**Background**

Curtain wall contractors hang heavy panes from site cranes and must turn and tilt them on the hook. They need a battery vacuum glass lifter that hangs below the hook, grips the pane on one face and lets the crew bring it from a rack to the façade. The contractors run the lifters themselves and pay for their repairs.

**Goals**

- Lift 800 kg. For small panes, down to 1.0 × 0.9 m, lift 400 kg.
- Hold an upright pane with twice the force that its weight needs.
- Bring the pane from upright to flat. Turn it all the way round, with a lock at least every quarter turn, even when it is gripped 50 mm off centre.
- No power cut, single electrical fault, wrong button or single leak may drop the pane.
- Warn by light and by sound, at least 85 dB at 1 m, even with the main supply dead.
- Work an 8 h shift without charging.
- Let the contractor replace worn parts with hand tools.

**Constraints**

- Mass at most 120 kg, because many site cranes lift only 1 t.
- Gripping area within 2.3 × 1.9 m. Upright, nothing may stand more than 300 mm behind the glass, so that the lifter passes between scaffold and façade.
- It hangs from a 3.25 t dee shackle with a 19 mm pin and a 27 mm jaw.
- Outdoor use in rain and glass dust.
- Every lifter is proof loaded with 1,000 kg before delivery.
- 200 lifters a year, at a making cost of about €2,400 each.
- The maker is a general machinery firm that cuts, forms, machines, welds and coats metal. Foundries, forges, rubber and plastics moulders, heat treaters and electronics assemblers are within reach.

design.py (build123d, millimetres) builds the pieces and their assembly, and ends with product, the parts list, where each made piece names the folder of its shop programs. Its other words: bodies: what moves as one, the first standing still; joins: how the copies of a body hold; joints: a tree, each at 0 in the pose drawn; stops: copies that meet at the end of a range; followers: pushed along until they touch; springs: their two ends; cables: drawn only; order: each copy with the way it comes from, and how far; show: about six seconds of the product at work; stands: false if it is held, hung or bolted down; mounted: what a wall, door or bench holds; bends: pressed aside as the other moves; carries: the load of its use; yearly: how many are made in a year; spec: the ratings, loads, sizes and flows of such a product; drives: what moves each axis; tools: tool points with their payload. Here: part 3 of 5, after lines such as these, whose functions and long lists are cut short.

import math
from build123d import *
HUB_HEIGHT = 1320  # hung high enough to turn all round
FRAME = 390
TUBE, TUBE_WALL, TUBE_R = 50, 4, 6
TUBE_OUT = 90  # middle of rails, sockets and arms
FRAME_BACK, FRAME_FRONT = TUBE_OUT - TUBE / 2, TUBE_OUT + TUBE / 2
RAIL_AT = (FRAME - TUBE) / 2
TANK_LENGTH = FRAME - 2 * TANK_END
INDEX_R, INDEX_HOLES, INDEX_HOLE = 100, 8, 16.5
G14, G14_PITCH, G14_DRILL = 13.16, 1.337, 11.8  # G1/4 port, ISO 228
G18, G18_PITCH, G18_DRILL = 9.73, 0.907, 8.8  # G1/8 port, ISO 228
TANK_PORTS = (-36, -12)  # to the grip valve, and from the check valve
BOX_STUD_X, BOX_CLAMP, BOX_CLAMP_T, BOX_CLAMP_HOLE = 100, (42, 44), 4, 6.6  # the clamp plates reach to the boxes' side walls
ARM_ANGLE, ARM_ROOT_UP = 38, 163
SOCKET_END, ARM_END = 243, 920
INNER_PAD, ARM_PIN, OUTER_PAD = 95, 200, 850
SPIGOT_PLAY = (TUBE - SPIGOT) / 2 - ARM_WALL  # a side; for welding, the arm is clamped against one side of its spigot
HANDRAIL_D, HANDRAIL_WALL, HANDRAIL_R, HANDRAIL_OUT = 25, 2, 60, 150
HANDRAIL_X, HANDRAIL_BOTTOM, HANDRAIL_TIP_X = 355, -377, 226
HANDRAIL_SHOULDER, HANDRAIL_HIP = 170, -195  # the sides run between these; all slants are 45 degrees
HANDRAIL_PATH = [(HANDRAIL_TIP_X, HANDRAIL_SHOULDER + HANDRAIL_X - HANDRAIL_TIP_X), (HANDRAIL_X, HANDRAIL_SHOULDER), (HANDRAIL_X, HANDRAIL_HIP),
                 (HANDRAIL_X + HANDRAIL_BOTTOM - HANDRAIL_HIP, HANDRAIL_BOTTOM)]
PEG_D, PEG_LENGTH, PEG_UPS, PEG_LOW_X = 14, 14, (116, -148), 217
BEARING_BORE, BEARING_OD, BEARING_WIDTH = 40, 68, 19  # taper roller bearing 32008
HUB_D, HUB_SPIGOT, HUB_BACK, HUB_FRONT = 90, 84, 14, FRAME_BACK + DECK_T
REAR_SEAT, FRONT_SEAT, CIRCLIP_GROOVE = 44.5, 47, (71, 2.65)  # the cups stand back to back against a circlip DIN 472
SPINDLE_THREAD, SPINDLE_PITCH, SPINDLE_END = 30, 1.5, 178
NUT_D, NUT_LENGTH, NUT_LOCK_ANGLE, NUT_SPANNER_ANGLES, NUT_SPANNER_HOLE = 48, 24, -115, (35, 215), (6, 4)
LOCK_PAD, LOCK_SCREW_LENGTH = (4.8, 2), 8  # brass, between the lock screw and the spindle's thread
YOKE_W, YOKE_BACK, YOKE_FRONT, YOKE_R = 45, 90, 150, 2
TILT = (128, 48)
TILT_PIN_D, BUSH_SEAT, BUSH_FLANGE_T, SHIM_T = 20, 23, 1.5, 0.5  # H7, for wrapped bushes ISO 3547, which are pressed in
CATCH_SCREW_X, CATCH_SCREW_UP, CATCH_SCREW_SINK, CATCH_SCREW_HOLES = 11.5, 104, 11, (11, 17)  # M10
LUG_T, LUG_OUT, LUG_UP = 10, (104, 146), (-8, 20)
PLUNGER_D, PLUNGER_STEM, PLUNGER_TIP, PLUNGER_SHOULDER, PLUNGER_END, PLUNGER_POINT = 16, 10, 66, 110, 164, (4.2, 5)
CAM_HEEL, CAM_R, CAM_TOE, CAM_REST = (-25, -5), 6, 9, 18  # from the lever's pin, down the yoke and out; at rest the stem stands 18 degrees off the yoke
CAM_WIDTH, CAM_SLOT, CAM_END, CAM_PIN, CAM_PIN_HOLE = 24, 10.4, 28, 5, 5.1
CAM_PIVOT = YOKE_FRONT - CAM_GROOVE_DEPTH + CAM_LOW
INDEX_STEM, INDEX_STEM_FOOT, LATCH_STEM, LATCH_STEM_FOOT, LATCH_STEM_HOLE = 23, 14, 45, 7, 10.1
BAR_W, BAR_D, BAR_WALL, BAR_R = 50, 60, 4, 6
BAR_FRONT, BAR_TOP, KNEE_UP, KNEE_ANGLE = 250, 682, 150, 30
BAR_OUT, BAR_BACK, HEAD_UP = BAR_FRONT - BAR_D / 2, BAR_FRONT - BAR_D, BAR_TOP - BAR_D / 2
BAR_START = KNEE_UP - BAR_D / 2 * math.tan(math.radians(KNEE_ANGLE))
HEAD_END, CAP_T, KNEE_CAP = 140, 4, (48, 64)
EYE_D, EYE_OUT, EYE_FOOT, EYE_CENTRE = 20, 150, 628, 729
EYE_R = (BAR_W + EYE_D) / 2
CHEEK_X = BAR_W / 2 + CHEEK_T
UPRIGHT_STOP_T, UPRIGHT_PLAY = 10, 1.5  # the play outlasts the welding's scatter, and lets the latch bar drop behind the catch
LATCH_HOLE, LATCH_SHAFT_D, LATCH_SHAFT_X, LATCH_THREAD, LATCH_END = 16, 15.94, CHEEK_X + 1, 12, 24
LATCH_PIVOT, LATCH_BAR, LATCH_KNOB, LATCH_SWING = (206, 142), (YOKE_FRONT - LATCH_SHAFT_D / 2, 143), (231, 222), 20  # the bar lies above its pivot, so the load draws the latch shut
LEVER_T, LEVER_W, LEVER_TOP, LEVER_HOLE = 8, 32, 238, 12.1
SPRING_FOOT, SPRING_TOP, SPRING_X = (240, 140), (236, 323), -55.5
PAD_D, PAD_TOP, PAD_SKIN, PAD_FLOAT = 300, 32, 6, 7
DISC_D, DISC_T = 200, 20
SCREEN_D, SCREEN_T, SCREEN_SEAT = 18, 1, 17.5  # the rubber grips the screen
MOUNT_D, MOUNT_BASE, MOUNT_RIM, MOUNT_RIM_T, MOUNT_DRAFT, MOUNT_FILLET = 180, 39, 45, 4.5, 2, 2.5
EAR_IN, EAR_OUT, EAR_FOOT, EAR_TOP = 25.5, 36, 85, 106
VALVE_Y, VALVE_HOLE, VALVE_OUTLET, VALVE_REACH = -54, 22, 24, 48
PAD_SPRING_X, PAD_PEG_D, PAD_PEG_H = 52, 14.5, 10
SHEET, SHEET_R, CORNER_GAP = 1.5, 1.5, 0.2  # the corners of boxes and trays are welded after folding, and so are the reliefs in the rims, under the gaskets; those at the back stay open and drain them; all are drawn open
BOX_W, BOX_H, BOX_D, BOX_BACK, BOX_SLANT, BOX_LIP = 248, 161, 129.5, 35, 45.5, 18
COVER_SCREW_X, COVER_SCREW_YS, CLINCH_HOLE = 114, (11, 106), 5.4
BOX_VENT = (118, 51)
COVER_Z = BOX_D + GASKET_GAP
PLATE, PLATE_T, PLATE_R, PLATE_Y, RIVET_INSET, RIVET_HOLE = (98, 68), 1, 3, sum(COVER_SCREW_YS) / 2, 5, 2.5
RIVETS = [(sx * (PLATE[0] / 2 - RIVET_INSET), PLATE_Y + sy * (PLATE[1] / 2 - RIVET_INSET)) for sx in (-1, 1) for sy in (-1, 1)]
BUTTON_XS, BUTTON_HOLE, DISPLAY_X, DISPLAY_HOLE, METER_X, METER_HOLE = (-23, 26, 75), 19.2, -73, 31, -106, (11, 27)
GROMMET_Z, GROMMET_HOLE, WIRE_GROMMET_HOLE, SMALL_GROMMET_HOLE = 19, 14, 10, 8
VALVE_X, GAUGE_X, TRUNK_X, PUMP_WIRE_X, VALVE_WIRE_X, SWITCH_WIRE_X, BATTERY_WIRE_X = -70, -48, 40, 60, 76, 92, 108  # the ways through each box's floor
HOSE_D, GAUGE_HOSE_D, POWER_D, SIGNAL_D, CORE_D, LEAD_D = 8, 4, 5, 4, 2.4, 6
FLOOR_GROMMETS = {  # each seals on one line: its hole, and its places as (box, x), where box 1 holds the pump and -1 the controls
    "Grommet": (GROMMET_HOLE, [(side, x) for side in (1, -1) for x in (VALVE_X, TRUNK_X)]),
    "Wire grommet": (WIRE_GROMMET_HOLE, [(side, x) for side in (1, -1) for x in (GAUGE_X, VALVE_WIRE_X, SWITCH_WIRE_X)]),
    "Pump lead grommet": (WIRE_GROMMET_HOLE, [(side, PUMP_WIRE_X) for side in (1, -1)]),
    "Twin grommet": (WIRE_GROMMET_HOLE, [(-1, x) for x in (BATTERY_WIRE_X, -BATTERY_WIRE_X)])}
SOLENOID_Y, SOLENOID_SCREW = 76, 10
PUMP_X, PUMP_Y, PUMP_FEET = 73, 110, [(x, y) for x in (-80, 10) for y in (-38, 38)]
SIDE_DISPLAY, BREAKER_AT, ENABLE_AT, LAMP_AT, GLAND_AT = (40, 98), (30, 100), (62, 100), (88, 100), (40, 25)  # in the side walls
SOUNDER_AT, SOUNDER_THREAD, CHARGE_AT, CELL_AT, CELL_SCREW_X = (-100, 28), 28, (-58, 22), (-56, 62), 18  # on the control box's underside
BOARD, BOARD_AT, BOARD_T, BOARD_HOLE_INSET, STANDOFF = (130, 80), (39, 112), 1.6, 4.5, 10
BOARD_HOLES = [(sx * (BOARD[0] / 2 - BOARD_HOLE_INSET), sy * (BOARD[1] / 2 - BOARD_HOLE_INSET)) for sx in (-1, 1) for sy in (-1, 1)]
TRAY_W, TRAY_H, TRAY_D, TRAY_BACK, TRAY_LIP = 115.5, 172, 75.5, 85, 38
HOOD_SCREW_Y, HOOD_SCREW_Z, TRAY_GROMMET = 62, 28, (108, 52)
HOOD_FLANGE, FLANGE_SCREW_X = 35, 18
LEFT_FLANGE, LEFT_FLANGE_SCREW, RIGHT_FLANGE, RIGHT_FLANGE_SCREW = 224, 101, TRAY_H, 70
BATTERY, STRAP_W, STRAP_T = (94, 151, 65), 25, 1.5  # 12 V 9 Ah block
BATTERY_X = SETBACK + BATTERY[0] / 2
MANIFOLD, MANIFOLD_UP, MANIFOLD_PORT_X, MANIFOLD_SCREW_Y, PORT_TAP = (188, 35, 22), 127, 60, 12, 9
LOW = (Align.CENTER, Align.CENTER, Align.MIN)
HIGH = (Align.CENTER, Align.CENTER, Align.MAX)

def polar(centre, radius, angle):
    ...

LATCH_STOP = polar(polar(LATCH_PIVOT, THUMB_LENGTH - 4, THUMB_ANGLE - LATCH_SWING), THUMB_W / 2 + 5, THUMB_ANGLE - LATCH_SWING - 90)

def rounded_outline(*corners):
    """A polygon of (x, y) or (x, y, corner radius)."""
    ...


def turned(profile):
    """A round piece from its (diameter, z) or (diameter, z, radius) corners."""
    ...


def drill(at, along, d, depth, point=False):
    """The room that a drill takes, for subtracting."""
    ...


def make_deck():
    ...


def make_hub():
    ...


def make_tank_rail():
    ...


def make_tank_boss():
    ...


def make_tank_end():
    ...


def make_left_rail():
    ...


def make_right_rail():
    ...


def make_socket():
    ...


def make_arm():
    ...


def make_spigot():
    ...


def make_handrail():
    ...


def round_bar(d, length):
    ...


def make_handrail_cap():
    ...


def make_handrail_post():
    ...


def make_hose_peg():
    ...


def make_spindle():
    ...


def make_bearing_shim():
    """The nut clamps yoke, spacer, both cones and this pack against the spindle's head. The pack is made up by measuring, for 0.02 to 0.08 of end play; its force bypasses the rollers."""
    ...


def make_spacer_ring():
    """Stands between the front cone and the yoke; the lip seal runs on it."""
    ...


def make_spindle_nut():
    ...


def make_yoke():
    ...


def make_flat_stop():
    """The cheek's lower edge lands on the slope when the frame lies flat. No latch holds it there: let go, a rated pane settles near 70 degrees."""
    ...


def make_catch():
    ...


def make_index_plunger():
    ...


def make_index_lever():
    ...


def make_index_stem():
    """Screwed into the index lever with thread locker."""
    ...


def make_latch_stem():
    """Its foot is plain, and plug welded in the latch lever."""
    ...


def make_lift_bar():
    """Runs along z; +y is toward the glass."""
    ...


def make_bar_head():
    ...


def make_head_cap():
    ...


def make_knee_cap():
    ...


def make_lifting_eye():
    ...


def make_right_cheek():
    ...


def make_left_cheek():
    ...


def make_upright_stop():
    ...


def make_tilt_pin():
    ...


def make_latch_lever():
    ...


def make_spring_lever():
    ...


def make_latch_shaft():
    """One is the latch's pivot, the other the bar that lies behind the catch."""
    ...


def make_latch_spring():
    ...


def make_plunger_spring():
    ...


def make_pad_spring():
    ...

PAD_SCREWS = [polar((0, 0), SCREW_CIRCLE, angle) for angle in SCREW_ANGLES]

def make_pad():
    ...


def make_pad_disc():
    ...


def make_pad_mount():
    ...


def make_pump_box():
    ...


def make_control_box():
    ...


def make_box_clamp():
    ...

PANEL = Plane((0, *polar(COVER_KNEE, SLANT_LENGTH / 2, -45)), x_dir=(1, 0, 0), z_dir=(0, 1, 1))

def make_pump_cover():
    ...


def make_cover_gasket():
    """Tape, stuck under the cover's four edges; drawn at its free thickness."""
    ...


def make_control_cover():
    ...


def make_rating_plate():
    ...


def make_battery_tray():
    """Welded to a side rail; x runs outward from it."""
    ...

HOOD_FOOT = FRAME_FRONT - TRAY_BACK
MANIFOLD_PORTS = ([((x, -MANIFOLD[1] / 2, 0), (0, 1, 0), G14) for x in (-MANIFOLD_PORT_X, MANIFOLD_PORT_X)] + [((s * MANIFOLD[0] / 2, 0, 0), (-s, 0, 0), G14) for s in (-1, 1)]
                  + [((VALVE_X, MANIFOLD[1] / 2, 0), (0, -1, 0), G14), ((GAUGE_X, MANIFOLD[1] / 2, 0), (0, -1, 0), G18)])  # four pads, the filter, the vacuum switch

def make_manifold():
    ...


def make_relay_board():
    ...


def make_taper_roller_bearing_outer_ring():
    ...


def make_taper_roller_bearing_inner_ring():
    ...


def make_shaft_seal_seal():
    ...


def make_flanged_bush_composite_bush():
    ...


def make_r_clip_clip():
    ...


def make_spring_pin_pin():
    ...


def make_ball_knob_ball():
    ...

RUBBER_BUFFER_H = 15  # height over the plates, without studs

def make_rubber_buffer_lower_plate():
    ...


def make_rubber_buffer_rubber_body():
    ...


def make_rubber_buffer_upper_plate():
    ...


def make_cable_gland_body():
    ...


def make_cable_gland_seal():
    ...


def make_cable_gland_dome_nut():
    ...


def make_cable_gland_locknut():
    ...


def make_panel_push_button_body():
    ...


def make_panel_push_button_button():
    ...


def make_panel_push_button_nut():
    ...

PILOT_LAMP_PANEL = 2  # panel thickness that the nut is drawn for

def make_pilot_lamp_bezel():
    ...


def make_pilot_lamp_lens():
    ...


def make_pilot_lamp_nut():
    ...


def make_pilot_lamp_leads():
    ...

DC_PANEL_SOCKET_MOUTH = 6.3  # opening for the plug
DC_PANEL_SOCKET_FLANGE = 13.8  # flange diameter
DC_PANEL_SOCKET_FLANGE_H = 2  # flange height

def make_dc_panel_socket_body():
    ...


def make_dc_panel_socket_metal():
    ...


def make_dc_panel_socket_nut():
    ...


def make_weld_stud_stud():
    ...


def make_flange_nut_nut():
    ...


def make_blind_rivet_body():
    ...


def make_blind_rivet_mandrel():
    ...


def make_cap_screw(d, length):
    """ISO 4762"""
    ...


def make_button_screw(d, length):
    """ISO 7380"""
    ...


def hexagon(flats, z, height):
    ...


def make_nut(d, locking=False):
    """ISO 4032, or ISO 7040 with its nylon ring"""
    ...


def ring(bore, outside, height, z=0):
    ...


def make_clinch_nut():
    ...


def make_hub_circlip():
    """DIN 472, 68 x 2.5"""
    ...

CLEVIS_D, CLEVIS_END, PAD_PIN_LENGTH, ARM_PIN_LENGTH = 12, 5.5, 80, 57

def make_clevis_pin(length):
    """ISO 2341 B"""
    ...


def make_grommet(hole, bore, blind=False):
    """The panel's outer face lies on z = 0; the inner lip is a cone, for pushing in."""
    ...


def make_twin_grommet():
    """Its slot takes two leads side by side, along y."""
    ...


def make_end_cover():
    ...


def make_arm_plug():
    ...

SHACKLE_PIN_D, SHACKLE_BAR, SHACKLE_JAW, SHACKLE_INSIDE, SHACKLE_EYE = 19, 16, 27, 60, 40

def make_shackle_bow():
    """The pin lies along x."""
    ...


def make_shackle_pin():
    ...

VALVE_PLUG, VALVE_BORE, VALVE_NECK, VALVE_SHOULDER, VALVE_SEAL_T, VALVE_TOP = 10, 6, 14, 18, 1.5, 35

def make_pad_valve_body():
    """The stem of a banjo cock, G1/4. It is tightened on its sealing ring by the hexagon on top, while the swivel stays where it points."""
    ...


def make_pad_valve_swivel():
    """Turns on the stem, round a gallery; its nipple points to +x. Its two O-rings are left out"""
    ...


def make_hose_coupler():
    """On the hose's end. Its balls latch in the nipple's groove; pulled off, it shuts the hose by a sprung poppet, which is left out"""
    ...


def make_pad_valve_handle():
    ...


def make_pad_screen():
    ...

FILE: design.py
PUMP_MOTOR_Z, PUMP_MOTOR_END, PUMP_HEAD, PUMP_PORT_Z, PUMP_Y_REACH, PUMP_Y_PITCH, PUMP_PLUG = 29, -95, 62, 68.5, 30, 15, (-45, -30)


def make_pump_body():
    """Bracket, crankcase, diaphragm head with its four screws, and the silenced outlet."""
    with BuildPart() as pump:
        with BuildSketch(), Locations((-33, 0)):
            RectangleRounded(112, 90, 6)
        extrude(amount=2)
        with Locations(*PUMP_FEET):
            Hole(4.5 / 2, 3)
        with BuildSketch(Plane.XY.offset(2)):
            RectangleRounded(56, 56, 6)
        extrude(amount=54)
        with BuildSketch(Plane.XY.offset(56)):
            Circle(PUMP_HEAD / 2 - 1)
            Rectangle(PUMP_HEAD, 22)
            with GridLocations(44, 44, 2, 2):
                Circle(6)
        extrude(amount=21)
        with Locations((0, 0, 77)), GridLocations(44, 44, 2, 2):
            Cone(3.5, 2.5, 2.5, align=LOW)
        add(drill((-PUMP_HEAD / 2, 0, PUMP_PORT_Z), (1, 0, 0), G14, PORT_TAP), mode=Mode.SUBTRACT)
        with Locations(Location((0, 3 - PUMP_HEAD / 2, PUMP_PORT_Z), (90, 0, 0))):
            Cone(6.5, 4.5, 20, align=LOW)
    return pump.part


def armature(play=0, gap=0):
    shaft, core, back, front = 6 + play, 32 + 2 * gap, PUMP_MOTOR_END + 12 - gap, -38 + gap
    return turned([(0, PUMP_MOTOR_END), (shaft, PUMP_MOTOR_END), (shaft, back), (core, back), (core, front), (shaft, front), (shaft, -28.5 + gap), (0, -28.5 + gap)])


def make_pump_motor():
    with BuildPart() as motor:
        with Locations(Location((0, 0, PUMP_MOTOR_Z), (0, 90, 0))):
            add(turned([(0, PUMP_MOTOR_END), (18, PUMP_MOTOR_END), (20, PUMP_MOTOR_END + 3), (47, PUMP_MOTOR_END + 3), (50, PUMP_MOTOR_END + 5), (50, -28), (0, -28)]))
            add(armature(0.05, 0.5), mode=Mode.SUBTRACT)
        with Locations((PUMP_PLUG[0], PUMP_PLUG[1] + 4, PUMP_MOTOR_Z)):  # the lead's plug
            Box(12, 8, 9)
    return motor.part


def make_pump_rotor():
    with BuildPart() as rotor:
        with Locations(Location((0, 0, PUMP_MOTOR_Z), (0, 90, 0))):
            add(armature())
    return rotor.part


PUSHED_IN, ELBOW_RISE, ELBOW_REACH = 2.5, 15.5, 23.5  # a tube stops 2.5 mm over its fitting's seat


def tube_socket(tube, length):
    """Corners of a push-in fitting's barrel and release collar."""
    return [(tube + 5.8, length - 3), (tube + 4.6, length - 2.5), (tube + 2, length - 2.5), (tube + 2, length - 1.4), (tube + 4, length - 1.4), (tube + 4, length), (tube + 0.2, length)]


def make_push_in_fitting(tube, thread, shank, flats, length):
    with BuildPart() as fitting:
        add(hexagon(flats, 0, 5.5))
        Hole((tube + 4) / 2)
        add(turned([(0.75 * tube, -shank), (thread - 1.4, -shank), (thread, 0.7 - shank), (thread, 0), (tube + 5.8, 0), *tube_socket(tube, length), (tube + 0.2, PUSHED_IN), (0.75 * tube, PUSHED_IN)]))
    return fitting.part


def make_push_in_elbow():
    """The tube goes in from +x."""
    with BuildPart() as elbow:
        add(hexagon(16, 0, 5.5))
        add(turned([(0, -7), (G14 - 1.4, -7), (G14, -6.3), (G14, 0), (15, 0), (15, ELBOW_RISE + 6), (12, ELBOW_RISE + 7.5), (0, ELBOW_RISE + 7.5)]))
        with Locations(Location((0, 0, ELBOW_RISE), (0, 90, 0))):
            add(turned([(0, 0), (13.8, 0), *tube_socket(8, ELBOW_REACH), (0, ELBOW_REACH)]))
            add(turned([(0, 0), (5.6, 0), (5.6, 5), (8.2, 5), (8.2, ELBOW_REACH), (0, ELBOW_REACH)]), mode=Mode.SUBTRACT)
        add(drill((0, 0, -7), (0, 0, 1), 6, ELBOW_RISE + 10.5), mode=Mode.SUBTRACT)
    return elbow.part


def make_y_fitting():
    with BuildPart() as fitting:
        add(ring(6, G14, 7, -7))
        add(hexagon(16, 0, 6))
        with BuildSketch(Plane.XY.offset(6)):
            SlotCenterToCenter(PUMP_Y_PITCH, 14)
        extrude(amount=PUMP_Y_REACH - 6)
        with Locations((0, 0, PUMP_Y_REACH)), GridLocations(PUMP_Y_PITCH, 0, 2, 1):
            Cylinder(4, 20, align=HIGH, mode=Mode.SUBTRACT)
        with Locations((0, 0, 10)):
            Box(PUMP_Y_PITCH, 5, 4, mode=Mode.SUBTRACT)
        Cylinder(3, 10, align=LOW, mode=Mode.SUBTRACT)
    return fitting.part


CHECK_LENGTH = 38


def make_check_valve():
    with BuildPart() as valve:
        add(turned([(0, -7), (G14, -7), (G14, 0), (15, 0), (15, CHECK_LENGTH - 3), (11, CHECK_LENGTH - 3), (11, CHECK_LENGTH - 1.5), (14, CHECK_LENGTH - 1.5), (14, CHECK_LENGTH), (0, CHECK_LENGTH)]))
        add(hexagon(16, 0, 16))
        add(turned([(0, -7), (6, -7), (6, 20), (8, 20), (8, CHECK_LENGTH), (0, CHECK_LENGTH)]), mode=Mode.SUBTRACT)
    return valve.part


SOLENOID, SOLENOID_BODY, SOLENOID_COIL, SOLENOID_PORT_Z, FILTER_LENGTH = 30, 38, 32, GROMMET_Z - SHEET, 28


def make_grip_valve_body():
    """Pads at -y, reserve at +y, the silenced vent at -x."""
    with BuildPart() as body:
        with BuildSketch():
            RectangleRounded(SOLENOID, SOLENOID, 1.5)
        extrude(amount=SOLENOID_BODY)
        for side in (-1, 1):
            add(drill((0, side * SOLENOID / 2, SOLENOID_PORT_Z), (0, -side, 0), G14, PORT_TAP), mode=Mode.SUBTRACT)
            add(drill((side * SOLENOID_SCREW, side * SOLENOID_SCREW, 0), (0, 0, 1), 4, 9), mode=Mode.SUBTRACT)
        add(drill((0, -SOLENOID / 2, SOLENOID_PORT_Z), (0, 1, 0), 5, SOLENOID), mode=Mode.SUBTRACT)
        with Locations(Location((-SOLENOID / 2, 0, SOLENOID_PORT_Z), (0, -90, 0))):
            Cone(7, 5, 14, align=LOW)
    return body.part


def make_grip_valve_coil():
    with BuildPart() as coil:
        with BuildSketch(Plane.XY.offset(SOLENOID_BODY)):
            RectangleRounded(SOLENOID, SOLENOID, 4)
        extrude(amount=SOLENOID_COIL - 3)
        add(hexagon(12, SOLENOID_BODY + SOLENOID_COIL - 3, 3))
    return coil.part


def make_filter_head():
    """Its nipple points to +z, its bowl hangs toward +x."""
    with BuildPart() as head:
        with BuildSketch():
            RectangleRounded(26, 26, 3)
        extrude(amount=-FILTER_LENGTH)
        Cylinder(G14 / 2, 8, align=LOW)
        add(drill((0, 0, -FILTER_LENGTH), (0, 0, 1), G14, PORT_TAP), mode=Mode.SUBTRACT)
        Hole(3)
    return head.part


def make_filter_bowl():
    with BuildPart() as bowl:
        with Locations(Location((13, 0, -FILTER_LENGTH / 2), (0, 90, 0))):
            add(turned([(20, 0), (24, 0), (24, 28), (18, 34), (0, 34), (0, 32), (17, 32), (20, 27)]))
    return bowl.part


DISPLAY_DEPTH, DISPLAY_PORT = 22, 8


def make_vacuum_switch():
    """Snaps into its cut-out; the 4 mm tube and the lead go in at the back."""
    with BuildPart() as switch:
        with BuildSketch():
            RectangleRounded(DISPLAY_HOLE + 3.5, DISPLAY_HOLE + 3.5, 2)
        extrude(amount=5)
        with Locations((0, 3.5, 5)):
            Box(24, 16, 1.2, mode=Mode.SUBTRACT)
        with Locations((0, -10, 5)), GridLocations(9, 0, 3, 1):
            Box(6, 4, 1.2)
        Box(DISPLAY_HOLE - 0.4, DISPLAY_HOLE - 0.4, DISPLAY_DEPTH, align=HIGH)
        add(ring(4, 9, DISPLAY_PORT, -DISPLAY_DEPTH - DISPLAY_PORT))
        add(snap_barbs(DISPLAY_HOLE))
    return switch.part


def snap_barbs(width):
    with BuildPart() as barbs:
        with BuildSketch(Plane.XZ):
            Polygon((-width / 2 - 0.5, -SHEET), (-width / 2 + 0.3, -SHEET - 5), (width / 2 - 0.3, -SHEET - 5), (width / 2 + 0.5, -SHEET), align=None)
        extrude(amount=3, both=True)
    return barbs.part


METER_DEPTH = 14


def make_battery_meter():
    with BuildPart() as meter:
        with BuildSketch():
            RectangleRounded(METER_HOLE[0] + 3, METER_HOLE[1] + 3, 1.5)
        extrude(amount=2)
        with Locations((0, 0, 2)), GridLocations(0, 6, 1, 4):
            Box(7, 4, 1, mode=Mode.SUBTRACT)
        Box(METER_HOLE[0] - 0.4, METER_HOLE[1] - 0.4, METER_DEPTH, align=HIGH)
        add(snap_barbs(METER_HOLE[0]))
    return meter.part


BREAKER_DEPTH = 32


def make_breaker():
    with BuildPart() as breaker:
        add(turned([(0, -SHEET), (11, -SHEET), (11, 8), (6, 8), (6, 13), (0, 13)]))
        with Locations((0, 0, -SHEET)):
            Box(14, 28, BREAKER_DEPTH - SHEET, align=HIGH)
    return breaker.part


def make_breaker_nut():
    with BuildPart() as nut:
        add(hexagon(14, 0, 3))
        Hole(11 / 2)
    return nut.part


def make_charge_cap():
    """Plugs the charge socket's mouth."""
    mouth, top = DC_PANEL_SOCKET_MOUTH + 0.2, DC_PANEL_SOCKET_FLANGE_H
    return turned([(0, top), (mouth - 2, top), (mouth - 2, top - 4), (mouth, top - 4), (mouth, top), (DC_PANEL_SOCKET_FLANGE + 1, top), (DC_PANEL_SOCKET_FLANGE + 1, top + 2, 1), (0, top + 2)])


SOUNDER_D, SOUNDER_FACE, SOUNDER_DEPTH, SOUNDER_NUT = 35, 7, 22, 5


def make_sounder():
    with BuildPart() as sounder:
        add(turned([(0, -SOUNDER_DEPTH), (SOUNDER_THREAD, -SOUNDER_DEPTH), (SOUNDER_THREAD, 0), (SOUNDER_D, 0), (SOUNDER_D, SOUNDER_FACE, 2), (0, SOUNDER_FACE)]))
        with Locations((0, 0, SOUNDER_FACE)), PolarLocations(7, 6):  # sound holes, before the sealed diaphragm
            Hole(2, 4)
    return sounder.part


def make_sounder_nut():
    with BuildPart() as nut:
        add(ring(SOUNDER_THREAD, SOUNDER_D, SOUNDER_NUT, -SHEET - SOUNDER_NUT))
        with PolarLocations(SOUNDER_D / 2 + 0.5, 8):  # finger grips
            Cylinder(1.5, SOUNDER_DEPTH, align=HIGH, mode=Mode.SUBTRACT)
    return nut.part


CELL, CELL_R, HOLDER_WALL, HOLDER_FLOOR, HOLDER_LIP = (48.5, 26.5, 17.5), 2, 1.5, 5, 0.6  # 9 V block, IEC 6LR61
HOLDER_LENGTH = CELL[0] + 2 * HOLDER_WALL + 2


def make_alarm_cell():
    with BuildPart() as cell:
        with Locations((0, 0, HOLDER_FLOOR)):
            Box(*CELL, align=LOW)
        fillet(cell.edges().filter_by(Axis.X), CELL_R)
    return cell.part


def make_cell_holder():
    """A floor with two M3 inserts, two end walls, of which the one at +x has the contacts and the lead, and two sprung jaws."""
    half, top = CELL[1] / 2, HOLDER_FLOOR + CELL[2]
    with BuildPart() as holder:
        Box(HOLDER_LENGTH, CELL[1] + 2 * HOLDER_WALL, top - 4, align=LOW)
        with Locations((0, 0, HOLDER_FLOOR)):
            Box(CELL[0], 2 * CELL[1], CELL[2], align=LOW, mode=Mode.SUBTRACT)
        for side in (-1, 1):
            jaw = [(half, HOLDER_FLOOR), (half, top - 0.55), (half - HOLDER_LIP, top - 0.55), (half - HOLDER_LIP, top), (half + 0.4, top + 2), (half + HOLDER_WALL, top + 2), (half + HOLDER_WALL, HOLDER_FLOOR)]
            extrude(Plane.YZ * rounded_outline(*[(side * y, z) for y, z in jaw]), amount=8, both=True)
            add(drill((side * CELL_SCREW_X, 0, 0), (0, 0, 1), 3, HOLDER_FLOOR), mode=Mode.SUBTRACT)
    return holder.part


BATTERY_TAB, BLADE, FUSE, FUSE_GRIP, SPONGE, SPONGE_AT = (BATTERY[0] / 2 + 4, -57, 20), (0.8, 9, 6.3), (7, 30, 16), 7, (20, 40, 20), (25, 18)


def tab(side, pole, along=0):
    """In the tray, from the tip of a battery's blade. The left battery is turned over, so its plus blade lies next to the tray's back."""
    return BATTERY_X + BATTERY_TAB[0], BATTERY_TAB[1] + along, SHEET + BATTERY[2] / 2 + side * pole * BATTERY_TAB[2]


def make_battery():
    with BuildPart() as battery:
        Box(*BATTERY)
        fillet(battery.edges().filter_by(Axis.X), 3)
        for side in (-1, 1):  # 6.3 mm blade terminals, plus at +z
            with Locations((BATTERY[0] / 2, BATTERY_TAB[1] - 11, side * BATTERY_TAB[2])):
                Box(4.4, 3, 6.3, align=(Align.MIN, Align.MIN, Align.CENTER))
            with Locations((*BATTERY_TAB[:2], side * BATTERY_TAB[2])):
                Box(*BLADE, align=(Align.CENTER, Align.MAX, Align.CENTER))
    return battery.part


def make_battery_fuse():
    """A capped holder whose receptacle is pushed onto the plus blade; the blade's tip lies at the origin."""
    with BuildPart() as holder:
        with Locations((0, FUSE[1] / 2 - FUSE_GRIP, 0)):
            Box(*FUSE)
        fillet(holder.edges().filter_by(Axis.Y), 2)
        Box(BLADE[0] - 0.04, *BLADE[1:], align=(Align.CENTER, Align.MAX, Align.CENTER), mode=Mode.SUBTRACT)
    return holder.part


def make_battery_sponge():
    """Presses the battery toward the rail, so that its tabs can't slide against the steel when the frame is turned."""
    with BuildPart() as block:
        Box(*SPONGE)
    return block.part


def make_battery_strap():
    """Round the battery and through the tray's two slots."""
    depth = BATTERY[2] + SHEET
    with BuildPart() as strap:
        with BuildSketch(Plane.YZ), Locations((0, depth / 2)):
            RectangleRounded(BATTERY[1] + 2 * STRAP_T, depth + 2 * STRAP_T, STRAP_T)
            Rectangle(BATTERY[1], depth, mode=Mode.SUBTRACT)
        extrude(amount=STRAP_W / 2, both=True)
    return strap.part


PENDANT, PENDANT_SLEEVE = (62, 170, 48), 60


def make_pendant_case():
    with BuildPart() as case:
        Box(*PENDANT, align=LOW)
        fillet(case.edges(), 7)
        with Locations(Location((0, PENDANT[1] / 2, PENDANT[2] / 2), (-90, 0, 0))):
            Cone(16, 7, PENDANT_SLEEVE, align=LOW)
    return case.part


def make_pendant_button():
    return turned([(0, 0), (30, 0), (28, 5), (22, 5), (20, 8), (0, 8)])


TIE_D, BUNDLE_TIE_D = 46, 13.4


def make_cable_tie(d):
    with BuildPart() as tie:
        add(ring(d, d + 2.6, 4.8, -2.4))
        with Locations((d / 2 + 3, 0, 0)):
            Box(5.5, 7, 7.5)
    return tie.part


# ---- Where everything stands

HUB = Pos(0, 0, HUB_HEIGHT) * Rot(90, 0, 0)
RIGHT, LEFT, UP, DOWN, OUT, IN = Vector(1, 0, 0), Vector(-1, 0, 0), Vector(0, 1, 0), Vector(0, -1, 0), Vector(0, 0, 1), Vector(0, 0, -1)
SIDES = (1, -1)
CORNERS = [(1, 1), (-1, 1), (-1, -1), (1, -1)]


def place(point, z=OUT, x=None):
    z = Vector(z)
    return HUB * Plane(Vector(point), x_dir=x if x is not None else UP if abs(z.X) > 0.9 else RIGHT, z_dir=z).location


def profile(x):
    """For a side profile (out, up) whose thickness runs leftward from x."""
    return place((x, 0, 0), LEFT, OUT)


def across(point, x, side):
    """On the axis through a point of a side profile, at x, facing to that side."""
    return place((x, point[1], point[0]), RIGHT * side)


def arm_way(corner, turn=0):
    angle = math.radians(ARM_ANGLE - turn)
    return Vector(corner[0] * math.cos(angle), corner[1] * math.sin(angle), 0)


def on_arm(corner, along, aside=0, out=TUBE_OUT):
    """aside counts away from the horizontal centre line."""
    return Vector(corner[0] * FRAME / 2, corner[1] * ARM_ROOT_UP, out) + arm_way(corner) * along + arm_way(corner, -90) * aside


def arm_place(corner, along=0):
    return place(on_arm(corner, along), OUT * corner[0] * corner[1], arm_way(corner))


def in_box(side, x, y, z):
    """side 1: the pump box; -1: the control box."""
    return Vector(x, side * (FRAME / 2 + y), BOX_BACK + z)


def in_tray(side, x, y, z):
    return Vector(side * (FRAME / 2 + x), y, TRAY_BACK + z)


def on_panel(x, depth=0, aside=0):
    point = PANEL.from_local_coords((-x, aside, -depth))
    return in_box(-1, -point.X, point.Y, point.Z)


def on_board(x, y, z=BOARD_T):
    return in_box(-1, BOARD_AT[0] - x, BOARD_AT[1] + y, STANDOFF + z)


def post_along(corner):
    """Where the handrail's slant crosses a socket."""
    reach = HANDRAIL_X + (HANDRAIL_SHOULDER if corner[1] > 0 else -HANDRAIL_HIP)
    return (reach - FRAME / 2 - ARM_ROOT_UP) / sum(polar((0, 0), 1, ARM_ANGLE))


PADS = [(corner, along) for along in (INNER_PAD, OUTER_PAD) for corner in CORNERS]
PAD_PLACES = [place(on_arm(corner, along, 0, 0), OUT, arm_way(corner) * corner[0] * corner[1]) for corner, along in PADS]
VALVE_WAYS = [arm_way(corner, 35 if along == INNER_PAD else 155) for corner, along in PADS]
VALVE_SEATS = [on_arm(corner, along, VALVE_Y, PAD_TOP) for corner, along in PADS]
VALVE_PLACES = [place(seat, OUT, way) for seat, way in zip(VALVE_SEATS, VALVE_WAYS)]
PAD_PIN_SEAT = EAR_OUT - (TUBE_OUT - 10 - PAD_FLOAT - MOUNT_BASE) * math.tan(math.radians(MOUNT_DRAFT))
PAD_PIN_PLACES = [place(on_arm(corner, along, PAD_PIN_SEAT), arm_way(corner, -90), OUT) for corner, along in PADS]
ARM_PIN_PLACES = [place(on_arm(corner, ARM_PIN, TUBE / 2), arm_way(corner, -90), OUT * corner[0] * corner[1]) for corner in CORNERS]
CLIP_WAYS = [arm_way(corner, -90).cross(OUT) for corner in CORNERS]  # the way that each pad's R-clip is pulled off
BOX_PLACES = [place(in_box(side, 0, 0, 0), OUT, RIGHT * side) for side in SIDES]
TRAY_PLACES = [place(in_tray(side, 0, 0, 0), OUT, RIGHT * side) for side in SIDES]
MANIFOLD_OUT = FRAME_BACK - MANIFOLD[2] / 2
MANIFOLD_FITTINGS = [(Vector(at[0], side * (MANIFOLD_UP + at[1]), MANIFOLD_OUT), Vector(-along[0], -side * along[1], 0), thread) for side in SIDES for at, along, thread in MANIFOLD_PORTS]
SOLENOID_PLACES = [place(in_box(side, VALVE_X, SOLENOID_Y, SHEET), OUT, RIGHT * side) for side in SIDES]
FILTER_PLACES = [place(in_box(side, VALVE_X, SOLENOID_Y - SOLENOID / 2, GROMMET_Z), UP * side, OUT) for side in SIDES]
FILTER_FOOT, PORT_Z = SOLENOID_Y - SOLENOID / 2 - FILTER_LENGTH, TUBE_OUT - BOX_BACK
ELBOW_WAY = Vector(TANK_PORTS[0] - VALVE_X, 0, PORT_Z - GROMMET_Z).normalized()
ELBOW_PLACES = [place(in_box(side, VALVE_X, SOLENOID_Y + SOLENOID / 2, GROMMET_Z), UP * side, ELBOW_WAY) for side in SIDES]
FITTINGS = ([(at, way) for at, way, thread in MANIFOLD_FITTINGS if thread == G14] + [(in_box(side, TANK_PORTS[0], 0, PORT_Z), UP * side) for side in SIDES]
            + [(in_box(side, VALVE_X, FILTER_FOOT, GROMMET_Z), DOWN * side) for side in SIDES])
GAUGE_FITTINGS = [(at, way) for at, way, thread in MANIFOLD_FITTINGS if thread == G18]
PUMP_Z = SHEET + RUBBER_BUFFER_H
PUMP_PLACE = place(in_box(1, PUMP_X, PUMP_Y, PUMP_Z))
PUMP_FOOT_PLACES = [place(in_box(1, PUMP_X + x, PUMP_Y + y, SHEET)) for x, y in PUMP_FEET]
GROMMET_PLACES = {name: [place(in_box(side, x, 0, GROMMET_Z), DOWN * side) for side, x in ways] for name, (hole, ways) in FLOOR_GROMMETS.items()}
COVER_SCREWS = [(side, x, y) for side in SIDES for x in (-COVER_SCREW_X, COVER_SCREW_X) for y in COVER_SCREW_YS]
HOOD_SCREWS = [(side, y) for side in SIDES for y in (-HOOD_SCREW_Y, HOOD_SCREW_Y)]

PANEL_WAY = Vector(0, -1, 1).normalized()
BUTTON_SEATS = [(on_panel(x), PANEL_WAY) for x in BUTTON_XS] + [(in_box(-1, -BOX_W / 2, *ENABLE_AT), LEFT)]  # power, grip, release; enable is round the corner, for the other hand
BUTTON_PLACES = [place(at, way) for at, way in BUTTON_SEATS]
LAMP_PLACE, BREAKER_PLACE = (place(in_box(-1, -BOX_W / 2, *at), LEFT) for at in (LAMP_AT, BREAKER_AT))
SOUNDER_PLACE, CHARGE_PLACE = (place(in_box(-1, x, BOX_H, z), DOWN) for x, z in (SOUNDER_AT, CHARGE_AT))
CELL_PLACE = place(in_box(-1, CELL_AT[0], BOX_H - SHEET, CELL_AT[1]), UP)
GLAND_PLACE = place(in_box(-1, BOX_W / 2, *GLAND_AT), RIGHT)
LEVER_WAY = Vector(0, -math.cos(math.radians(CAM_REST)), math.sin(math.radians(CAM_REST)))
CAM_AT = Vector(0, -INDEX_R, CAM_PIVOT)
KNEE_WAY = Vector(0, -math.cos(math.radians(KNEE_ANGLE)), math.sin(math.radians(KNEE_ANGLE)))
LEVER_X = LATCH_SHAFT_X + LEVER_T
SPRING_ENDS = [Vector(SPRING_X, up, out) for out, up in (SPRING_FOOT, SPRING_TOP)]
SPRING_WAY = (SPRING_ENDS[1] - SPRING_ENDS[0]).normalized()
SHACKLE_AT = Vector(0, EYE_CENTRE + EYE_R - (EYE_D + SHACKLE_PIN_D) / 2, EYE_OUT)
NUT_LOCK_WAY = Vector(*polar((0, 0), 1, NUT_LOCK_ANGLE), 0)
LOCK_PLACE = place(NUT_LOCK_WAY * SPINDLE_THREAD / 2 + OUT * (YOKE_FRONT + NUT_LENGTH / 2), NUT_LOCK_WAY, OUT)
PEGS = [(Vector(side * HANDRAIL_X, up, HANDRAIL_OUT), LEFT * side) for side in SIDES for up in PEG_UPS]
PEGS += [(Vector(side * PEG_LOW_X, HANDRAIL_HIP - HANDRAIL_X + PEG_LOW_X, HANDRAIL_OUT), Vector(-side, 1, 0).normalized()) for side in SIDES]
TIE_X, RAIL_SLANT, TIE_WAY = 272, Vector(1, 1, 0).normalized(), Vector(-1, 1, 1.5).normalized()
TIE_AT = Vector(TIE_X, HANDRAIL_HIP - HANDRAIL_X + TIE_X, HANDRAIL_OUT) + TIE_WAY * (TIE_D - HANDRAIL_D) / 2
TIE_PASSES = [TIE_AT + TIE_WAY * (18 - 2 * abs(k)) + RAIL_SLANT.cross(TIE_WAY) * 8 * k for k in (-1, 0, 1)]
LEAD_HANGS = TIE_PASSES[-1]
BUNDLE = Plane((291, -357, 180), x_dir=(1, -0.3, 0), z_dir=(0.3, 1, 0))  # a second tie gathers the lead's three turns
PENDANT_PLACE = place((LEAD_HANGS.X, PENDANT[1] / 2 - HUB_HEIGHT, LEAD_HANGS.Z - PENDANT[2] / 2))  # hangs at the end of its lead
NUT_DRAWN_UP = Pos(0, 0, PILOT_LAMP_PANEL - SHEET)  # panel nuts, on the thin sheet

if __name__ == "__main__":
    tank_rail, tank_end, socket, arm, spigot, post, peg, rail_cap = make_tank_rail(), make_tank_end(), make_socket(), make_arm(), make_spigot(), make_handrail_post(), make_hose_peg(), make_handrail_cap()
    pad, pad_disc, pad_mount, pad_spring, screen, valve_body, valve_handle = make_pad(), make_pad_disc(), make_pad_mount(), make_pad_spring(), make_pad_screen(), make_pad_valve_body(), make_pad_valve_handle()
    valve_swivel, valve_seal, coupler = make_pad_valve_swivel(), ring(G14, VALVE_SHOULDER, VALVE_SEAL_T), make_hose_coupler()
    pad_screw, pad_pin, arm_pin, clip, arm_plug = make_cap_screw(8, 20), make_clevis_pin(PAD_PIN_LENGTH), make_clevis_pin(ARM_PIN_LENGTH), make_r_clip_clip(), make_arm_plug()
    cup, cone, bush, flat_stop, latch_shaft, knob = make_taper_roller_bearing_outer_ring(), make_taper_roller_bearing_inner_ring(), make_flanged_bush_composite_bush(), make_flat_stop(), make_latch_shaft(), make_ball_knob_ball()
    tray, manifold, battery, strap, tank_boss, box_clamp = make_battery_tray(), make_manifold(), make_battery(), make_battery_strap(), make_tank_boss(), make_box_clamp()
    fitting, cover_screw, clinch_nut = make_push_in_fitting(8, G14, 7, 16, 21), make_button_screw(4, 8), make_clinch_nut()
    small_grommet, vacuum_switch, latch_nut = make_grommet(SMALL_GROMMET_HOLE, 5), make_vacuum_switch(), make_nut(12, True)
    button_body, button, button_nut = make_panel_push_button_body(), make_panel_push_button_button(), make_panel_push_button_nut()
    seats = [place((0, 0, FRONT_SEAT)), place((0, 0, REAR_SEAT), IN)]
    assembly = Compound(children=[
        place(SHACKLE_AT, LEFT, OUT) * make_shackle_bow(),  # Shackle bow-1
        place(SHACKLE_AT, OUT) * make_shackle_pin(),  # Shackle pin-1
        place((0, 0, BAR_OUT), UP) * make_lift_bar(),  # Lift bar-1
        place((0, HEAD_UP, BAR_OUT), IN) * make_bar_head(),  # Bar head-1
        place((0, HEAD_UP, HEAD_END), IN) * make_head_cap(),  # Head cap-1
        place((0, BAR_START, BAR_OUT), KNEE_WAY) * make_knee_cap(),  # Knee cap-1
        place((0, 0, EYE_OUT)) * make_lifting_eye(),  # Lifting eye-1
        profile(CHEEK_X) * make_right_cheek(),  # Right cheek-1
        profile(-BAR_W / 2) * make_left_cheek(),  # Left cheek-1
        profile(UPRIGHT_STOP_T / 2) * make_upright_stop(),  # Upright stop-1
        across(TILT, -CHEEK_X, 1) * make_tilt_pin(),  # Tilt pin-1
        across(TILT, CHEEK_X, 1) * ring(17, 30, 3),  # Tilt washer-1
        across(TILT, CHEEK_X + 3, 1) * make_nut(16, True),  # Tilt nut-1
        across(LATCH_STOP, -CHEEK_X, -1) * make_cap_screw(6, 10),  # Latch stop screw-1
        across(SPRING_TOP, SPRING_X - 6.5, -1) * make_cap_screw(6, 45),  # Spring anchor-1
        across(SPRING_FOOT, SPRING_X - 6.5, -1) * make_cap_screw(6, 25),  # Spring pin-1
        *[across(at, x, -1) * make_nut(6) for at, x in ((SPRING_TOP, -BAR_W / 2), (SPRING_FOOT, -LEVER_X))],  # Spring nut
        place(SPRING_ENDS[0] + SPRING_WAY * 3, SPRING_WAY) * make_latch_spring(),  # Latch spring-1
        profile(LEVER_X) * make_latch_lever(),  # Latch lever-1
        profile(-LATCH_SHAFT_X) * make_spring_lever(),  # Spring lever-1
        *[across(at, -LATCH_SHAFT_X, 1) * latch_shaft for at in (LATCH_PIVOT, LATCH_BAR)],  # Latch shaft
        *[across(at, side * LEVER_X, side) * latch_nut for side in SIDES for at in (LATCH_PIVOT, LATCH_BAR)],  # Latch nut
        across(LATCH_KNOB, LEVER_X, 1) * make_latch_stem(),  # Latch stem-1
        across(LATCH_KNOB, LEVER_X + LATCH_STEM, 1) * knob,  # Ball knob-1
        HUB * make_yoke(),  # Yoke-1
        *[profile(x) * flat_stop for x in (YOKE_W / 2 + LUG_T, -YOKE_W / 2)],  # Flat stop
        *[across(TILT, side * YOKE_W / 2, side) * bush for side in SIDES],  # Tilt bush
        *[across(TILT, side * (YOKE_W / 2 + BUSH_FLANGE_T), side) * ring(TILT_PIN_D, 28, SHIM_T) for side in SIDES],  # Tilt shim
        place((0, 0, YOKE_FRONT)) * make_catch(),  # Catch-1
        *[place((side * CATCH_SCREW_X, CATCH_SCREW_UP, YOKE_BACK + CATCH_SCREW_SINK), IN) * make_cap_screw(10, 65) for side in SIDES],  # Catch screw
        place((0, -INDEX_R, 0)) * make_index_plunger(),  # Index plunger-1
        place((0, -INDEX_R, PLUNGER_SHOULDER)) * make_plunger_spring(),  # Plunger spring-1
        place(CAM_AT, LEFT, DOWN) * make_index_lever(),  # Index lever-1
        place(CAM_AT + RIGHT * CAM_WIDTH / 2, RIGHT) * make_spring_pin_pin(),  # Cam pin-1
        place(CAM_AT + LEVER_WAY * CAM_END, LEVER_WAY) * make_index_stem(),  # Index stem-1
        place(CAM_AT + LEVER_WAY * (CAM_END + INDEX_STEM), LEVER_WAY) * knob,  # Ball knob-2
        HUB * make_spindle(),  # Spindle-1
        place((0, 0, FRONT_SEAT + BEARING_WIDTH)) * make_spacer_ring(),  # Spacer ring-1
        place((0, 0, YOKE_FRONT)) * make_spindle_nut(),  # Spindle nut-1
        LOCK_PLACE * round_bar(*LOCK_PAD),  # Nut lock pad-1
        LOCK_PLACE * Pos(0, 0, LOCK_PAD[1] + LOCK_SCREW_LENGTH) * make_cap_screw(6, LOCK_SCREW_LENGTH),  # Nut lock screw-1
        place((0, 0, REAR_SEAT)) * make_bearing_shim(),  # Bearing shim-1
        *[seat * cone for seat in seats],  # Bearing cone
        *[seat * cup for seat in seats],  # Bearing cup
        place((0, 0, REAR_SEAT)) * make_hub_circlip(),  # Hub circlip-1
        place((0, 0, HUB_FRONT), IN) * make_shaft_seal_seal(),  # Hub seal-1
        place((0, 0, HUB_BACK)) * make_end_cover(),  # Hub cover-1
        HUB * make_hub(),  # Hub-1
        place((0, 0, FRAME_BACK)) * make_deck(),  # Deck-1
        *[place((0, side * RAIL_AT, TUBE_OUT), OUT * side) * tank_rail for side in SIDES],  # Tank rail
        *[place(in_box(side, x, 0, PORT_Z), UP * side) * tank_boss for side in SIDES for x in TANK_PORTS],  # Tank boss
        *[place((sx * TANK_LENGTH / 2, sy * RAIL_AT, TUBE_OUT), RIGHT * sx) * tank_end for sx, sy in CORNERS],  # Tank end
        place((RAIL_AT, 0, TUBE_OUT), OUT, DOWN) * make_right_rail(),  # Right rail-1
        place((-RAIL_AT, 0, TUBE_OUT), OUT, UP) * make_left_rail(),  # Left rail-1
        *[arm_place(corner) * socket for corner in CORNERS],  # Socket
        *[place(on_arm(corner, post_along(corner), 0, FRAME_FRONT)) * post for corner in CORNERS],  # Handrail post
        place((0, 0, HANDRAIL_OUT)) * make_handrail(),  # Handrail-1
        *[place((side * HANDRAIL_PATH[0][0], HANDRAIL_PATH[0][1], HANDRAIL_OUT), (-side, 1, 0), OUT) * rail_cap for side in SIDES],  # Handrail cap
        *[place(at + way * HANDRAIL_D / 2, way, OUT) * peg for at, way in PEGS],  # Hose peg
        *[place(in_box(side, x, 0, PORT_Z), UP * side) * make_weld_stud_stud() for side in SIDES for x in (-BOX_STUD_X, BOX_STUD_X)],  # Box stud
        *[arm_place(corner) * Pos(0, SPIGOT_PLAY, 0) * arm for corner in CORNERS],  # Arm
        *[arm_place(corner) * spigot for corner in CORNERS],  # Spigot
        *[arm_place(corner, ARM_END) * Pos(0, SPIGOT_PLAY, 0) * Rot(0, 90, 0) * arm_plug for corner in CORNERS],  # Arm plug
        *[at * arm_pin for at in ARM_PIN_PLACES],  # Arm pin
        *[at * pad_pin for at in PAD_PIN_PLACES],  # Pad pin
        *[at * Pos(0, 0, CLEVIS_END - length) * Rot(0, 0, -90) * clip for places, length in ((PAD_PIN_PLACES, PAD_PIN_LENGTH), (ARM_PIN_PLACES, ARM_PIN_LENGTH)) for at in places],  # Pin clip
        *[at * Pos(0, 0, CLEVIS_END - PAD_PIN_LENGTH + 1.5) * ring(12, 25, 3) for at in PAD_PIN_PLACES],  # Pin washer
        *[at * pad for at in PAD_PLACES],  # Pad
        *[at * Pos(0, 0, PAD_TOP - DISC_T) * pad_disc for at in PAD_PLACES],  # Pad disc
        *[at * pad_mount for at in PAD_PLACES],  # Pad mount
        *[at * Pos(x, y, MOUNT_BASE) * pad_screw for at in PAD_PLACES for x, y in PAD_SCREWS],  # Pad screw
        *[at * Pos(side * PAD_SPRING_X, 0, MOUNT_BASE) * pad_spring for at in PAD_PLACES for side in SIDES],  # Pad spring
        *[at * Pos(0, VALVE_Y, PAD_TOP - DISC_T - SCREEN_T) * screen for at in PAD_PLACES],  # Pad screen
        *[at * valve_body for at in VALVE_PLACES],  # Pad valve
        *[at * valve_handle for at in VALVE_PLACES],  # Pad valve handle
        *[at * valve_swivel for at in VALVE_PLACES],  # Pad valve swivel
        *[at * valve_seal for at in VALVE_PLACES],  # Pad valve seal
        *[at * coupler for at in VALVE_PLACES],  # Hose coupler
        *[place((0, side * MANIFOLD_UP, MANIFOLD_OUT), OUT * side) * manifold for side in SIDES],  # Manifold
        *[place((0, side * MANIFOLD_UP + y, FRAME_BACK - MANIFOLD[2]), IN) * make_cap_screw(5, 30) for side in SIDES for y in (-MANIFOLD_SCREW_Y, MANIFOLD_SCREW_Y)],  # Manifold screw
        *[place(at, way) * fitting for at, way in FITTINGS],  # Tube fitting
        *[place(at, way) * make_push_in_fitting(4, G18, 6, 13, 16.5) for at, way in GAUGE_FITTINGS],  # Gauge fitting
        *[place(in_box(side, TANK_PORTS[1], 0, PORT_Z), UP * side) * make_check_valve() for side in SIDES],  # Check valve
        BOX_PLACES[0] * make_pump_box(),  # Pump box-1
        BOX_PLACES[1] * make_control_box(),  # Control box-1
        BOX_PLACES[0] * make_pump_cover(),  # Pump cover-1
        BOX_PLACES[1] * make_control_cover(),  # Control cover-1
        *[at * make_cover_gasket() for at in BOX_PLACES],  # Cover gasket
        BOX_PLACES[1] * Pos(0, 0, COVER_Z + SHEET) * make_rating_plate(),  # Rating plate-1
        *[place(in_box(-1, x, y, COVER_Z + SHEET + PLATE_T)) * make_blind_rivet_body() for x, y in RIVETS],  # Rivet
        *[place(in_box(-1, x, y, COVER_Z + SHEET + PLATE_T)) * make_blind_rivet_mandrel() for x, y in RIVETS],  # Rivet mandrel
        *[place(in_box(side, x, SHEET, PORT_Z), UP * side) * box_clamp for side in SIDES for x in (-BOX_STUD_X, BOX_STUD_X)],  # Box clamp
        *[place(in_box(side, x, SHEET + BOX_CLAMP_T, PORT_Z), UP * side) * make_flange_nut_nut() for side in SIDES for x in (-BOX_STUD_X, BOX_STUD_X)],  # Box nut
        *[place(in_box(side, x, y, BOX_D - SHEET), IN) * clinch_nut for side, x, y in COVER_SCREWS],  # Clinch nut
        *[place(in_tray(side, TRAY_W - SHEET, y, HOOD_SCREW_Z), LEFT * side) * clinch_nut for side, y in HOOD_SCREWS],  # Clinch nut
        *[place(in_box(side, x, y, COVER_Z + SHEET)) * cover_screw for side, x, y in COVER_SCREWS],  # Cover screw
        *[place(in_tray(side, TRAY_W + SHEET, y, HOOD_SCREW_Z), RIGHT * side) * cover_screw for side, y in HOOD_SCREWS],  # Cover screw
        *[place(in_tray(side, -FLANGE_SCREW_X, k * pitch, HOOD_FOOT + SHEET)) * cover_screw for side, pitch in zip(SIDES, (RIGHT_FLANGE_SCREW, LEFT_FLANGE_SCREW)) for k in (-1, 0, 1)],  # Cover screw
        *[at * make_grommet(GROMMET_HOLE, HOSE_D) for at in GROMMET_PLACES["Grommet"]],  # Grommet
        *[at * make_grommet(WIRE_GROMMET_HOLE, SIGNAL_D) for at in GROMMET_PLACES["Wire grommet"]],  # Wire grommet
        *[at * make_grommet(WIRE_GROMMET_HOLE, POWER_D) for at in GROMMET_PLACES["Pump lead grommet"]],  # Pump lead grommet
        *[at * make_twin_grommet() for at in GROMMET_PLACES["Twin grommet"]],  # Twin grommet
        *[place(in_box(side, sx * BOX_W / 2, *BOX_VENT), RIGHT * sx) * small_grommet for side in SIDES for sx in SIDES],  # Small grommet
        *[place(in_tray(side, TRAY_GROMMET[0], -TRAY_H / 2, TRAY_GROMMET[1]), DOWN) * small_grommet for side in SIDES],  # Small grommet
        *[place(in_tray(side, TRAY_GROMMET[0], TRAY_H / 2, TRAY_GROMMET[1]), UP) * make_grommet(SMALL_GROMMET_HOLE, 5, True) for side in SIDES],  # Blind grommet
        *[at * make_grip_valve_body() for at in SOLENOID_PLACES],  # Grip valve
        *[at * make_grip_valve_coil() for at in SOLENOID_PLACES],  # Grip valve coil
        *[at * Pos(k * SOLENOID_SCREW, k * SOLENOID_SCREW, -SHEET) * Rot(180, 0, 0) * cover_screw for at in SOLENOID_PLACES for k in SIDES],  # Valve screw
        *[at * make_filter_head() for at in FILTER_PLACES],  # Filter head
        *[at * make_filter_bowl() for at in FILTER_PLACES],  # Filter bowl
        *[at * make_push_in_elbow() for at in ELBOW_PLACES],  # Elbow fitting
        PUMP_PLACE * make_pump_body(),  # Vacuum pump-1
        PUMP_PLACE * make_pump_motor(),  # Pump motor-1
        PUMP_PLACE * make_pump_rotor(),  # Pump rotor-1
        place(in_box(1, PUMP_X - PUMP_HEAD / 2, PUMP_Y, PUMP_Z + PUMP_PORT_Z), LEFT) * make_y_fitting(),  # Y fitting-1
        *[at * make_rubber_buffer_lower_plate() for at in PUMP_FOOT_PLACES],  # Buffer stud
        *[at * make_rubber_buffer_rubber_body() for at in PUMP_FOOT_PLACES],  # Buffer rubber
        *[at * make_rubber_buffer_upper_plate() for at in PUMP_FOOT_PLACES],  # Buffer plate
        *[at * Pos(0, 0, -SHEET) * Rot(180, 0, 0) * make_nut(4) for at in PUMP_FOOT_PLACES],  # Buffer nut
        *[at * Pos(0, 0, RUBBER_BUFFER_H + 2) * make_button_screw(4, 5) for at in PUMP_FOOT_PLACES],  # Pump screw
        place(in_box(1, -BOX_W / 2, *SIDE_DISPLAY), LEFT, OUT) * vacuum_switch,  # Vacuum switch-1
        place(on_panel(DISPLAY_X), PANEL_WAY) * vacuum_switch,  # Vacuum switch-2
        place(on_panel(METER_X), PANEL_WAY) * make_battery_meter(),  # Battery meter-1
        BUTTON_PLACES[0] * button_body,  # Button body-1
        BUTTON_PLACES[0] * button,  # Button-1
        BUTTON_PLACES[0] * NUT_DRAWN_UP * button_nut,  # Button nut-1
        BUTTON_PLACES[1] * button_body,  # Grip button body-1
        BUTTON_PLACES[1] * button,  # Grip button-1
        BUTTON_PLACES[1] * NUT_DRAWN_UP * button_nut,  # Grip button nut-1
        *[at * button_body for at in BUTTON_PLACES[2:]],  # Release button body
        *[at * button for at in BUTTON_PLACES[2:]],  # Release button
        *[at * NUT_DRAWN_UP * button_nut for at in BUTTON_PLACES[2:]],  # Release button nut
        SOUNDER_PLACE * make_sounder(),  # Sounder-1
        SOUNDER_PLACE * make_sounder_nut(),  # Sounder nut-1
        CELL_PLACE * make_cell_holder(),  # Cell holder-1
        CELL_PLACE * make_alarm_cell(),  # Alarm cell-1
        *[CELL_PLACE * Pos(side * CELL_SCREW_X, 0, -SHEET) * Rot(180, 0, 0) * make_button_screw(3, 6) for side in SIDES],  # Holder screw
        BREAKER_PLACE * make_breaker(),  # Breaker-1
        BREAKER_PLACE * make_breaker_nut(),  # Breaker nut-1
        CHARGE_PLACE * make_dc_panel_socket_body(),  # Charge socket-1
        CHARGE_PLACE * make_dc_panel_socket_metal(),  # Charge contacts-1
        CHARGE_PLACE * NUT_DRAWN_UP * make_dc_panel_socket_nut(),  # Charge socket nut-1
        CHARGE_PLACE * make_charge_cap(),  # Charge cap-1
        LAMP_PLACE * make_pilot_lamp_bezel(),  # Lamp bezel-1
        LAMP_PLACE * make_pilot_lamp_lens(),  # Lamp lens-1
        LAMP_PLACE * NUT_DRAWN_UP * make_pilot_lamp_nut(),  # Lamp nut-1
        LAMP_PLACE * make_pilot_lamp_leads(),  # Lamp leads-1
        GLAND_PLACE * make_cable_gland_body(),  # Gland body-1
        GLAND_PLACE * make_cable_gland_seal(),  # Gland seal-1
        GLAND_PLACE * make_cable_gland_dome_nut(),  # Gland dome-1
        GLAND_PLACE * NUT_DRAWN_UP * make_cable_gland_locknut(),  # Gland nut-1
        *[place(on_board(x, y, -STANDOFF)) * ring(3, 4.2, STANDOFF) for x, y in BOARD_HOLES],  # Board standoff
        place(on_board(0, 0, 0), OUT, LEFT) * make_relay_board(),  # Relay board-1
        *[place(on_board(x, y)) * make_button_screw(3, 6) for x, y in BOARD_HOLES],  # Board screw
        *[at * tray for at in TRAY_PLACES],  # Battery tray
